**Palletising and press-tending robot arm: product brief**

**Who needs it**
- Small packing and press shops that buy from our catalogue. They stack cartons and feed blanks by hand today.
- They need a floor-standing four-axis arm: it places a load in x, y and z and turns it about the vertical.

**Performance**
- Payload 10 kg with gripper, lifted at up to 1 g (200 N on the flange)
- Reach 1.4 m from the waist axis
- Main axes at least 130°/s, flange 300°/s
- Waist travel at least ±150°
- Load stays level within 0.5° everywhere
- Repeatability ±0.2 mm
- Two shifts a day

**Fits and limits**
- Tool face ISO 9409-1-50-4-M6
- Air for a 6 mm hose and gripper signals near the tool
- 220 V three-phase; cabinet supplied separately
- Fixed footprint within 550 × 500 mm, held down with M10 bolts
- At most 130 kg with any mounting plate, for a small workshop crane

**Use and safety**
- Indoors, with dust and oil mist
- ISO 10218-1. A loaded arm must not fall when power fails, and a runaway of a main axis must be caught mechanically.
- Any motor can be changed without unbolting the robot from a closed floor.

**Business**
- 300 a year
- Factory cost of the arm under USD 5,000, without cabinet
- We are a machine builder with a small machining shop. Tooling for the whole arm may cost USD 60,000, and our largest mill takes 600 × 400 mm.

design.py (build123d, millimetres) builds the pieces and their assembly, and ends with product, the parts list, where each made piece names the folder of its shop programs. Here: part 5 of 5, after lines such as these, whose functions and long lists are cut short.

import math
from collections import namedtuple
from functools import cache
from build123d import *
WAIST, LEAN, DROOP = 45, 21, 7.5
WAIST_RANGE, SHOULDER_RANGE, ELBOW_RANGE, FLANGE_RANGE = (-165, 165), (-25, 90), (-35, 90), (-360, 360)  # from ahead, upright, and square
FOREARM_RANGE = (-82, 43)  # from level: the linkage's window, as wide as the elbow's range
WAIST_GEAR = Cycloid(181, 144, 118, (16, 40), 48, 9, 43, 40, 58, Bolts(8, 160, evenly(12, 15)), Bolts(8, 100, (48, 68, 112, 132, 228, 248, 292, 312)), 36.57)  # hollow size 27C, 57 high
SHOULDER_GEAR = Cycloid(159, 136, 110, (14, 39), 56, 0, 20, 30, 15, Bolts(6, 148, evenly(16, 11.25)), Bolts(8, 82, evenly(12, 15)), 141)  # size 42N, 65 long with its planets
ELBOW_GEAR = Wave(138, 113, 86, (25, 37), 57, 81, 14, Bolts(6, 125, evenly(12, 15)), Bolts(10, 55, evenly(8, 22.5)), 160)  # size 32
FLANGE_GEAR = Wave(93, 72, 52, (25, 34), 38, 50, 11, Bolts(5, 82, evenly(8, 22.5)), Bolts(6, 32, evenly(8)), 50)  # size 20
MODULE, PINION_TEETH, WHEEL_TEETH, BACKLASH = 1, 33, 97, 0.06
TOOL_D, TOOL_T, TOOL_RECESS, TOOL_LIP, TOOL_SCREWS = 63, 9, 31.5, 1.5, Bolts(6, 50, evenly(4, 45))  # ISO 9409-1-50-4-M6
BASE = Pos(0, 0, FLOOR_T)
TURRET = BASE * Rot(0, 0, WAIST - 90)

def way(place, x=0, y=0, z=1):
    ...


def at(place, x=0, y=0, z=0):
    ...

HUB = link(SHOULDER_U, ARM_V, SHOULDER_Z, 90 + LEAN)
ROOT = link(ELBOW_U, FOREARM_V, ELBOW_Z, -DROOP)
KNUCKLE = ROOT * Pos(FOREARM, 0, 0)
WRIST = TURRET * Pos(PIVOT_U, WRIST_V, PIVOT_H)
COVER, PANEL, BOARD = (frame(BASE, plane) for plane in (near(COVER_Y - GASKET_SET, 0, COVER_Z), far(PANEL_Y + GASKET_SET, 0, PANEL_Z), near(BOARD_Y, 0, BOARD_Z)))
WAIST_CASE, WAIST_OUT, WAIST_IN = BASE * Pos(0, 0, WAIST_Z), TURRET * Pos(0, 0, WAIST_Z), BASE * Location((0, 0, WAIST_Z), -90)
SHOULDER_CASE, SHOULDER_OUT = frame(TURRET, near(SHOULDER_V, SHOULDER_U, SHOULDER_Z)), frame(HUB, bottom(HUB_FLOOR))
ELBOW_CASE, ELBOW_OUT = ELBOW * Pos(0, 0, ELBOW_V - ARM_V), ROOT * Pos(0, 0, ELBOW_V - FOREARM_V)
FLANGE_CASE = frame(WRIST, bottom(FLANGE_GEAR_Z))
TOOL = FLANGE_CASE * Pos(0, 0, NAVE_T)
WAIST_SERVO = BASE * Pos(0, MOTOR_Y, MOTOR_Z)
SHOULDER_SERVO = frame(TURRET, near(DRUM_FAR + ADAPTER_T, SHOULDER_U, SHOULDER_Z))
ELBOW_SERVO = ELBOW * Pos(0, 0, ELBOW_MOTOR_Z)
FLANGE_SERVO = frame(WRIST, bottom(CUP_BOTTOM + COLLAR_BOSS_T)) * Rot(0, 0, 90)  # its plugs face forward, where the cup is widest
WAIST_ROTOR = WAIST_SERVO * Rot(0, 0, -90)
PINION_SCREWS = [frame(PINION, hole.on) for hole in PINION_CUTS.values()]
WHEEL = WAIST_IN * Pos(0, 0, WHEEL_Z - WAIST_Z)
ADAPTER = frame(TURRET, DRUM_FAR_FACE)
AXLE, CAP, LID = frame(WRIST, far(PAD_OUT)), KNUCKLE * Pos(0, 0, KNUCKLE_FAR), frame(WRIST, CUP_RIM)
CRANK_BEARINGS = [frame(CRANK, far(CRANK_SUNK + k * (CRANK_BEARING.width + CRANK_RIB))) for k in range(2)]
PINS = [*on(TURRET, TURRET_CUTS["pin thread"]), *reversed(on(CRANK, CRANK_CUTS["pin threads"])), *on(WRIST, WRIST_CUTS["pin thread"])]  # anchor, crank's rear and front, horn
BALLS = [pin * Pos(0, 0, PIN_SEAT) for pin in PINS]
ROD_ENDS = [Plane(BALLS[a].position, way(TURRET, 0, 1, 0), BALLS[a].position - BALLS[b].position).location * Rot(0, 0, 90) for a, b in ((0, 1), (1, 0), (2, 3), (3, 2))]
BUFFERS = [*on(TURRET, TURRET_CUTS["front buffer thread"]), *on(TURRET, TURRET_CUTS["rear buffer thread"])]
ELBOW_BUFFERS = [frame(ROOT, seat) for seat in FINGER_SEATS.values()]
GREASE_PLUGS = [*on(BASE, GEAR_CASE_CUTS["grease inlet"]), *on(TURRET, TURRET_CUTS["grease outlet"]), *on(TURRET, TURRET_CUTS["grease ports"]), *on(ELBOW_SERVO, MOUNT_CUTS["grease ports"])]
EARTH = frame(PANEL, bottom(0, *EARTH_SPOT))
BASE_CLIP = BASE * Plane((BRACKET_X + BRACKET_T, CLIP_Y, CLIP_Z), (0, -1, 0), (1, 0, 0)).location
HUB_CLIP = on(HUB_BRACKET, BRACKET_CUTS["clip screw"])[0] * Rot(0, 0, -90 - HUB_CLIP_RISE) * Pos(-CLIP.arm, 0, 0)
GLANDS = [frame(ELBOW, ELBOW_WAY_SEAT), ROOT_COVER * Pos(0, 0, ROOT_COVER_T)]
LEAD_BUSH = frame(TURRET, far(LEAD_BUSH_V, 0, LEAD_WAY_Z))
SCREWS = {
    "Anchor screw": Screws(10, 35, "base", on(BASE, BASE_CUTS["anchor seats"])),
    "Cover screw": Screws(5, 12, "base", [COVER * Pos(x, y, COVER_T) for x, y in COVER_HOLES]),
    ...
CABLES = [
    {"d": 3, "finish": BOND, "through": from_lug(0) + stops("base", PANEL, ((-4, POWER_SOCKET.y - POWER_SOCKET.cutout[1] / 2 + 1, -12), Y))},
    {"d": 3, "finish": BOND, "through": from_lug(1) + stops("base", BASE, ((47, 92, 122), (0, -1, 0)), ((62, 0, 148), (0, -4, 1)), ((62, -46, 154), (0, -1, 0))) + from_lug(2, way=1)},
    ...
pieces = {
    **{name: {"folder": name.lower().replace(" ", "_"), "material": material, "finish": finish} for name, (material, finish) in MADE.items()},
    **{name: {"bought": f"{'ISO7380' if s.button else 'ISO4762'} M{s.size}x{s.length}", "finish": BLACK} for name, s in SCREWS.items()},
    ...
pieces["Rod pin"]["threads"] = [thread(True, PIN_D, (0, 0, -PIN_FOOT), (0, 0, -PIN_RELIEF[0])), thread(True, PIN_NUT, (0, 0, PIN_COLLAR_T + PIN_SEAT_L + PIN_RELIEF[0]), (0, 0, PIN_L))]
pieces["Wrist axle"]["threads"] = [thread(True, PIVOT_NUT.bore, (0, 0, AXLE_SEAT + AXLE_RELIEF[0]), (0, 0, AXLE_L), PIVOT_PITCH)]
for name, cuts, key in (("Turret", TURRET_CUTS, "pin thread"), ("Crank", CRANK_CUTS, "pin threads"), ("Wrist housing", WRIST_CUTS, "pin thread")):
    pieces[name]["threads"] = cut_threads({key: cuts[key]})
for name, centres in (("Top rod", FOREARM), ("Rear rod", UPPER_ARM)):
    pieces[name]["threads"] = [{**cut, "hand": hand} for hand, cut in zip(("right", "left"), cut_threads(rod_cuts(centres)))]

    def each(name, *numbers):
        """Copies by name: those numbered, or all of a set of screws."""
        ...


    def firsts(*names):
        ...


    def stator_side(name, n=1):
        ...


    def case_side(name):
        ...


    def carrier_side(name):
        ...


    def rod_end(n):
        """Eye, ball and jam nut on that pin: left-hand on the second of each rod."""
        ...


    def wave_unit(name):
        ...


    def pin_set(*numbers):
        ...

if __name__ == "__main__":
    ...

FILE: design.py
    bodies = {
        "base": firsts("Base"),
        "waist rotor": firsts("Servo 80 rotor", "Key 6", "Pinion") + each("Pinion screw", 1, 2),
        "centre gear": firsts("Centre gear", "Waist input sleeve", "Gear bearing inner ring", "Waist input bearing inner ring"),
        "turret": firsts("Turret", "Cable bush 18", "Cable bush 30", "Cable tube", "Tube O-ring", "Vent O-ring", "Waist input bearing outer ring", "Stop pin", "Stop sleeve", "Lifting eye", "Motor adapter", "Shoulder O-ring")
        + carrier_side("Waist") + case_side("Shoulder") + stator_side("Servo 80", 2) + each("Servo 80 O-ring", 1, 2) + each("Stop buffer", 1, 2) + each("Grease plug", 2, 3, 4) + each("Dowel", 3) + each("Harness clip", 2) + pin_set(1),
        "shoulder rotor": ["Servo 80 rotor-2", "Key 6-2", "Shoulder input gear-1"],
        "upper arm": firsts("Shoulder hub", "Hub washer", "Cable gland", "Upper arm tube", "Elbow housing", "Elbow motor mount", "Mount O-ring", "Elbow O-ring", "Servo 60 O-ring") + carrier_side("Shoulder") + wave_unit("Elbow")[:2] + stator_side("Elbow servo")
        + each("Grease plug", 5, 6) + each("Dowel", 4, 5, 6) + ["Harness bracket-2", "Harness clip-3", "Clip nut-2"],
        "elbow rotor": firsts("Elbow servo rotor", "Key 5", "Elbow wave generator"),
        "crank": ["Crank-1", "Harness clip-4", "Clip nut-3"] + each("Crank bearing outer ring", 1, 2) + pin_set(2, 3),
        "rear rod": firsts("Rear rod") + rod_end(1)[::2] + rod_end(2)[::2],
        "top rod": firsts("Top rod") + rod_end(3)[::2] + rod_end(4)[::2],
        "forearm": firsts("Elbow journal", "Forearm root", "Root washer", "Root cover", "Gland nut", "Forearm tube", "Wrist knuckle", "Pivot seal", "Nut guard", "Lead clip", "Knuckle cover", "Air outlet", "Tool socket") + wave_unit("Elbow")[2:]
        + each("Crank bearing inner ring", 1, 2) + each("Pivot bearing outer ring", 1, 2) + each("Dowel", 7, 8, 11, 12) + each("Elbow buffer", 1, 2) + ["Cable gland-2", "Earth lock washer-4", "Earth lug-5"],
        "wrist": firsts("Wrist housing", "Wrist axle", "Pivot spacer", "Pivot tab washer", "Pivot locknut", "Wrist lid", "Wrist collar", "Flange O-ring") + wave_unit("Flange")[:2] + stator_side("Flange servo")
        + each("Servo 60 O-ring", 2) + each("Pivot bearing inner ring", 1, 2) + pin_set(4),
        "flange rotor": ["Flange servo rotor-1", "Key 5-2", "Flange wave generator-1"],
        "flange": firsts("Tool flange", "Flange nave", "Nave dowel") + wave_unit("Flange")[2:],
    }
    for name, s in SCREWS.items():
        bodies[s.body] += each(name)

    def hinge(name, fixed, moves, place, sense=1, **more):
        return {"name": name, "type": "hinge", "on": fixed, "moves": moves, "at": at(place), "axis": way(place, z=sense), **more}

    def put(what, place=BASE, travel=40, along=(0, 0, 1)):
        """A step: these copies come in along an axis of that frame."""
        return {"put": [what] if isinstance(what, str) else what, "from": way(place, *along), "travel": travel}

    def drive_in(name, *numbers):
        s = SCREWS[name]
        return put(each(name, *numbers), s.heads[numbers[0] - 1 if numbers else 0], s.length + 2)

    def swing_in(name, tube_at):
        """Screws beside a tube that swells: each comes in from the side, and then along its hole."""
        s, steps = SCREWS[name], []
        for copy, head in zip(each(name), s.heads):
            seat = (tube_at.inverse() * head).position
            steps.append({"put": [copy], "path": [way(head, z=s.length + 2), way(tube_at, 0, seat.Y, seat.Z)]})
        return steps

    def group(name, first, *steps):
        return {"group": name, "steps": [{"put": [first] if isinstance(first, str) else first}, *steps]}

    def motor_group(name, unit, n, place, key, *steps):
        return group(name, stator_side(unit, n) + each(f"{unit} rotor", n), put(key, place, 15, (1, 0, 0)), *steps)

    def rod_group(name, a, b):
        ends = [step for n in (a, b) for step in (
            group(f"rod end {n}", rod_end(n)[:2], put(rod_end(n)[2], ROD_ENDS[n - 1], 30, BACK)),
            put(f"@rod end {n}", ROD_ENDS[n - 1], 30),
        )]
        return [*ends[::2], group(name.lower(), f"{name}-1", *ends[1::2])]

    BACK, ALONG, AGAINST = (0, 0, -1), (1, 0, 0), (-1, 0, 0)
    POSED_ELBOW = -LEAN - DROOP
    DOWEL_HOSTS = ("Base", "Base", "Waist reducer carrier", "Shoulder reducer carrier", "Shoulder hub", "Elbow housing", "Forearm root", "Wrist knuckle", "Floor plate", "Floor plate", "Elbow journal", "Elbow journal")
    product = {
        "name": "Four-axis palletising robot, 10 kg",
        "yearly": 300,
        "pieces": pieces,
        "bodies": bodies,
        "joins": [
            ["Gear bearing inner ring-1", "Centre gear-1", "press"], ["Tube seal-1", "Gear case-1", "press"],
            ["Pivot seal-1", "Wrist knuckle-1", "press"], ["Stop pin-1", "Turret-1", "press"], ["Stop sleeve-1", "Stop pin-1", "press"], ["Nave dowel-1", "Flange reducer output-1", "press"],
            ["Cable bush 18-1", "Turret-1", "press"], ["Cable bush 30-1", "Turret-1", "press"],
            *[[f"Crank bearing outer ring-{n}", "Crank-1", "press"] for n in (1, 2)],
            *[[f"Pivot bearing outer ring-{n}", "Wrist knuckle-1", "press"] for n in (1, 2)],
            *[[f"Dowel-{n}", f"{name}-1", "press"] for n, name in enumerate(DOWEL_HOSTS, 1)],
        ],
        # As in every robot with a levelling linkage, shoulder and elbow limit each other: the controller keeps the forearm in its window, and each joint's own hard stops stand just outside its range.
        # With the upper arm 47 degrees forward the elbow has its whole range; with the elbow 13 degrees up, so has the shoulder.
        # Mastering: the gauge pin goes through the waist with the arm ahead, the shoulder at its back end and the elbow at its lower; the flange has two notches.
        "joints": [
            hinge("waist", "base", "turret", WAIST_CASE, range=[a - WAIST for a in WAIST_RANGE]),
            hinge("shoulder", "turret", "upper arm", HUB, range=[a + LEAN for a in SHOULDER_RANGE], after={"elbow": 41.5}),
            hinge("elbow", "upper arm", "forearm", ELBOW_OUT, -1, range=[a - POSED_ELBOW for a in ELBOW_RANGE], after={"shoulder": LEAN + ELBOW_RANGE[0] - FOREARM_RANGE[0]}),
            hinge("crank", "upper arm", "crank", CRANK_BEARINGS[1]),
            hinge("rear rod", "turret", "rear rod", BALLS[0]),
            hinge("top rod", "crank", "top rod", BALLS[2]),
            hinge("wrist pivot", "forearm", "wrist", KNUCKLE),
            hinge("flange", "wrist", "flange", FLANGE_CASE, range=list(FLANGE_RANGE)),
            hinge("centre gear", "base", "centre gear", WHEEL),
            hinge("waist rotor", "base", "waist rotor", WAIST_SERVO),
            hinge("shoulder rotor", "turret", "shoulder rotor", SHOULDER_SERVO, -1),
            hinge("elbow rotor", "upper arm", "elbow rotor", ELBOW_SERVO, -1),
            hinge("flange rotor", "wrist", "flange rotor", FLANGE_SERVO),
        ],
        "loops": [{"between": ["rear rod", "crank"], "at": at(BALLS[1]), "axis": way(BALLS[1])}, {"between": ["top rod", "wrist"], "at": at(BALLS[3]), "axis": way(BALLS[3])}],
        "couples": [
            {"follows": "centre gear", "drive": "waist", "ratio": WAIST_GEAR.ratio, "between": ["Waist input sleeve-1", "Waist crankshaft-1"], "unit": True},
            {"follows": "waist rotor", "drive": "centre gear", "ratio": -WHEEL_TEETH / PINION_TEETH, "between": ["Pinion-1", "Centre gear-1"]},
            {"follows": "shoulder rotor", "drive": "shoulder", "ratio": SHOULDER_GEAR.ratio, "between": ["Shoulder input gear-1", "Shoulder crankshaft-1"], "unit": True},
            {"follows": "elbow rotor", "drive": "elbow", "ratio": -ELBOW_GEAR.ratio, "between": ["Elbow wave generator-1", "Elbow flexspline-1"], "unit": True},
            {"follows": "flange rotor", "drive": "flange", "ratio": -FLANGE_GEAR.ratio, "between": ["Flange wave generator-1", "Flange flexspline-1"], "unit": True},
        ],
        # Motor torque x ratio x 0.85 (0.65 for the elbow's strain wave gear), or the reducer's rating where that is less.
        # The brakes hold 564 N m at the shoulder and 240 N m at the elbow: 1.6 and 2.1 times the loaded arm's weight.
        "drives": [
            {"joint": "waist", "by": ["Servo 80 stator-1", "Servo 80 rotor-1"], "rated": 265, "peak": 660, "speed": 148, "brake": True},
            {"joint": "shoulder", "by": ["Servo 80 stator-2", "Servo 80 rotor-2"], "rated": 380, "peak": 1020, "speed": 148, "brake": True},
            {"joint": "elbow", "by": ["Elbow servo stator-1", "Elbow servo rotor-1"], "rated": 132, "peak": 350, "speed": 150, "brake": True},
            {"joint": "flange", "by": ["Flange servo stator-1", "Flange servo rotor-1"], "rated": 25, "peak": 56, "speed": 360, "brake": False},
        ],
        "tools": [{"on": "Tool flange-1", "at": at(TOOL, z=TOOL_T), "payload_kg": 10}],
        "cables": CABLES,
        # Screws and rod pins go in with thread locker, but earth screws dry on bare metal. The harness is drawn in with each link: the outlets are wired before the knuckle
        # is bolted on, and the flange motor is plugged in before its lid, which is bedded in sealant. Clips and glands are drawn tight once each loop has its length, and a tab of the washer is bent into the locknut.
        # The reducers are greased last, from the lower plug until it comes out at the upper.
        # Each motor comes out with its pinion or wave generator. The waist's, on its saddle, is let down to the floor, slid back and tipped out of the rear window, with the robot in place.
        "order": [
            {"put": ["Floor plate-1"]}, put(each("Dowel", 9, 10)), put("Base-1"), drive_in("Anchor screw"),
            put(each("Dowel", 1, 2)),
            group("saddle", "Motor saddle-1", put("Saddle O-ring-1", along=BACK), {"put": ["Saddle O-ring-2"], "in_place": "opened"}),
            motor_group("waist motor", "Servo 80", 1, WAIST_ROTOR, "Key 6-1", put("Pinion-1"), *[put(f"Pinion screw-{n}", place, 10) for n, place in enumerate(PINION_SCREWS, 1)],
                        put("@saddle"), drive_in("Waist motor screw")),
            group("waist reducer", case_side("Waist") + carrier_side("Waist") + firsts("Waist input sleeve", "Waist input bearing outer ring", "Waist input bearing inner ring"), put("Centre gear-1", along=BACK), drive_in("Centre gear screw"),
                  put(firsts("Gear bearing outer ring", "Gear bearing inner ring"), along=BACK), put("Waist O-ring-1", travel=60, along=BACK)),
            group("cable tube", "Cable tube-1", {"put": ["Tube O-ring-1"], "in_place": "opened"}),
            group("waist drive", "Gear case-1", put("@waist reducer", travel=80), drive_in("Lobe screw"), put("@cable tube", travel=120), drive_in("Cable tube screw"), put("Tube seal-1", along=BACK),
                  put("Grease plug-1", GREASE_PLUGS[0], 20), put("@waist motor", travel=60, along=BACK), drive_in("Saddle screw"),
                  put("Harness bracket-1", along=BACK), drive_in("Bracket screw"), put("Harness clip-1", BASE_CLIP), drive_in("Clip screw"), put("Clip nut-1", BASE_CLIP, 15, BACK)),
            put("@waist drive", travel=200), drive_in("Waist case screw"),
            put(["Dowel-3", "Vent O-ring-1"]),
            group("turret", "Turret-1", put("Stop pin-1", travel=80), put("Stop sleeve-1", along=BACK), *[put(f"Stop buffer-{n}", place, 20) for n, place in enumerate(BUFFERS, 1)], put("Grease plug-2", GREASE_PLUGS[1], 25)),
            put("@turret"), drive_in("Turret screw"),
            put("Cable bush 30-1", TURRET, 70, AGAINST), {"put": ["Harness clip-2"], "path": [way(TURRET, z=25), way(TURRET, -120, 0, 0)]}, drive_in("Turret clip screw"),
            put("Lifting eye-1"),
            group("shoulder reducer", case_side("Shoulder") + carrier_side("Shoulder"), put("Shoulder O-ring-1", SHOULDER_CASE, along=BACK), put("Dowel-4", SHOULDER_CASE)),
            put("@shoulder reducer", SHOULDER_CASE), drive_in("Shoulder case screw"),
            put("Shoulder hub-1", SHOULDER_CASE, 60), put("Hub washer-1", SHOULDER_CASE, 80), drive_in("Hub screw"),
            group("hub bracket", "Harness bracket-2", put("Harness clip-3", HUB_CLIP), drive_in("Hub clip screw"), put("Clip nut-2", HUB_CLIP, 15, BACK)),
            put("@hub bracket", SHOULDER_CASE, 100), drive_in("Hub bracket screw"),
            group("motor adapter", "Motor adapter-1", put("Servo 80 O-ring-1", ADAPTER), put("Servo 80 O-ring-2", ADAPTER, along=BACK)),
            put("@motor adapter", ADAPTER), put(each("Grease plug", 3, 4), ADAPTER, 12),
            motor_group("shoulder motor", "Servo 80", 2, SHOULDER_SERVO, "Key 6-2", put("Shoulder input gear-1", SHOULDER_SERVO), drive_in("Input gear screw")),
            put("@shoulder motor", ADAPTER, 80), drive_in("Shoulder motor screw"),
            put("Dowel-5", HUB, along=ALONG), put("Upper arm tube-1", HUB, along=ALONG), *swing_in("Lower flange screw", HUB),
            group("elbow housing", "Elbow housing-1", put("Dowel-6", HUB, along=AGAINST), put("Cable gland-1", GLANDS[0], 25)),
            put("@elbow housing", HUB, along=ALONG), *swing_in("Upper flange screw", HUB),
            group("elbow reducer", wave_unit("Elbow"), put("Elbow O-ring-1", HUB, along=BACK)),
            put("@elbow reducer", HUB, 50), drive_in("Elbow case screw"),
            group("motor mount", "Elbow motor mount-1", {"put": ["Mount O-ring-1"], "in_place": "opened"}, put(each("Grease plug", 5, 6), HUB, 20, BACK), put("Servo 60 O-ring-1", HUB, along=BACK)),
            motor_group("elbow motor", "Elbow servo", 1, ELBOW_SERVO, "Key 5-1", put("@motor mount", HUB), drive_in("Elbow motor screw"), put("Elbow wave generator-1", HUB, 50), drive_in("Elbow cam screw")),
            put("@elbow motor", HUB, 70, BACK), drive_in("Mount screw"),
            group("journal", "Elbow journal-1", put("Dowel-11", HUB, along=BACK), put("Dowel-12", HUB)), put("@journal", HUB),
            group("crank", "Crank-1", *[put([f"Crank bearing outer ring-{n}", f"Crank bearing inner ring-{n}"], HUB, along=side) for n, side in ((1, BACK), (2, (0, 0, 1)))],
                  put(each("Rod pin", 2, 3), HUB, along=BACK), put("Harness clip-4", HUB), put("Clip nut-3", HUB), drive_in("Crank clip screw")),
            put("@crank", HUB, 50),
            group("forearm root", "Forearm root-1", put("Dowel-7", ROOT, along=ALONG), *[put(f"Elbow buffer-{n}", place, 15) for n, place in enumerate(ELBOW_BUFFERS, 1)]),
            put("@forearm root", HUB, 100), put("Root washer-1", HUB, 70), drive_in("Root screw"),
            group("root cover", "Root cover-1", put("Cable gland-2", ROOT, 25), put("Gland nut-1", ROOT, 25, BACK)), put("@root cover", ROOT), drive_in("Root cover screw"),
            put("Forearm tube-1", ROOT, along=ALONG), *swing_in("Root flange screw", ROOT),
            group("knuckle", "Wrist knuckle-1", put(firsts("Pivot bearing outer ring", "Pivot bearing inner ring"), ROOT, along=BACK), put("Pivot seal-1", ROOT, along=BACK),
                  put("Pivot spacer-1", ROOT), put(["Pivot bearing outer ring-2", "Pivot bearing inner ring-2"], ROOT), put("Dowel-8", ROOT, along=AGAINST), put(firsts("Air outlet", "Tool socket"), ROOT),
                  put("Earth lock washer-4", ROOT, 15), put("Earth lug-5", ROOT, 15), drive_in("Forearm bond screw")),
            put("@knuckle", ROOT, along=ALONG), *swing_in("Knuckle flange screw", ROOT),
            motor_group("flange motor", "Flange servo", 1, FLANGE_SERVO, "Key 5-2", put("Flange wave generator-1", FLANGE_SERVO), drive_in("Flange cam screw")),
            group("flange reducer", wave_unit("Flange"), put("Flange O-ring-1"), put("Wrist collar-1"), put("Servo 60 O-ring-2"),
                  put("Nave dowel-1", along=BACK), put("Flange nave-1", along=BACK), drive_in("Nave screw"), put("Tool flange-1", along=BACK), drive_in("Tool flange screw")),
            *rod_group("Top rod", 3, 4),
            group("wrist", "Wrist housing-1", put("@flange reducer", along=BACK), drive_in("Flange case screw"),
                  {"put": ["@flange motor"], "path": [way(WRIST, z=80), way(WRIST, -2, 0, 0), way(WRIST, z=170)]}, drive_in("Flange motor screw"),  # its plugs pass behind the horn's boss
                  put("Wrist axle-1", AXLE), drive_in("Axle screw"), put("Rod pin-4", PINS[3]),
                  put("@top rod", PINS[3], 30), put("Pin washer-4", PINS[3], 20), put("Pin nut-4", PINS[3], 18)),
            put("@wrist", ROOT, 60, BACK), put("Pivot tab washer-1", ROOT, 20), put("Pivot locknut-1", ROOT, 20),
            put("Nut guard-1", ROOT), drive_in("Guard screw"), put("Lead clip-1", ROOT), drive_in("Lead clip screw"),
            {"put": ["Wrist lid-1"], "path": [way(WRIST, z=55), way(WRIST, 140, 0, 0)]}, drive_in("Lid screw", 1, 2), drive_in("Lid screw", 3, 4),
            put("Knuckle cover-1", ROOT), drive_in("Knuckle cover screw"),
            put("Rod pin-1", PINS[0]), *rod_group("Rear rod", 1, 2), put("@rear rod", PINS[0], 30), put(each("Pin washer", 1, 2), PINS[0], 20), put(each("Pin nut", 1, 2), PINS[0], 18),
            put("Pin washer-3", PINS[2], 20), put("Pin nut-3", PINS[2], 18),
            put("Cable bush 18-1", LEAD_BUSH, 85),
            put(each("Earth lock washer", 2, 3), BOARD, 50), put(each("Earth lug", 3, 4), BOARD, 15), drive_in("Base bond screw"),
            {"put": ["Encoder board-1"], "path": [way(BOARD, z=15), way(BOARD, 0, 8, 0), way(BOARD, z=40)]}, drive_in("Board screw"),
            group("connector plate", "Connector plate-1", put(firsts("Heavy-duty socket", "Power socket"), PANEL), drive_in("Socket screw"), put("Air inlet-1", PANEL), put("Air inlet nut-1", PANEL, along=BACK), drive_in("Earth screw"),
                  put("Earth lock washer-1", EARTH, 15), put("Earth lug-1", EARTH, 15), put("Earth lug-2", EARTH, 15), put("Earth nut-1", EARTH, 15)),
            put("Plate gasket-1", PANEL), put("@connector plate", PANEL), drive_in("Plate screw"),
            put("Cover gasket-1", COVER), put("Base cover-1", COVER), drive_in("Cover screw"),
        ],
        "show": [
            {"move": {"shoulder": 45, "elbow": 35, "waist": 15}, "seconds": 1},
            {"move": {"shoulder": 70, "elbow": 20}, "seconds": 0.8},
            {"move": {"shoulder": 30, "elbow": 45}, "seconds": 0.8},
            {"move": {"waist": -150, "flange": 360}, "seconds": 1.4},
            {"move": {"shoulder": 85, "elbow": 75}, "seconds": 0.9},
            {"move": {"shoulder": 0, "elbow": 0, "waist": 0, "flange": 0}, "seconds": 1.4},
        ],
        "stands": False,
        "mounted": ["Floor plate-1"],
        "spec": {
            "grams": 80000 + 33000,
            "volts": 220,
            "loads": [{"on": "Tool flange-1", "newtons": 200}],  # the payload, lifted at 1 g
            "mates": [["Tool flange-1", "PCD 50"]],
        },
    }
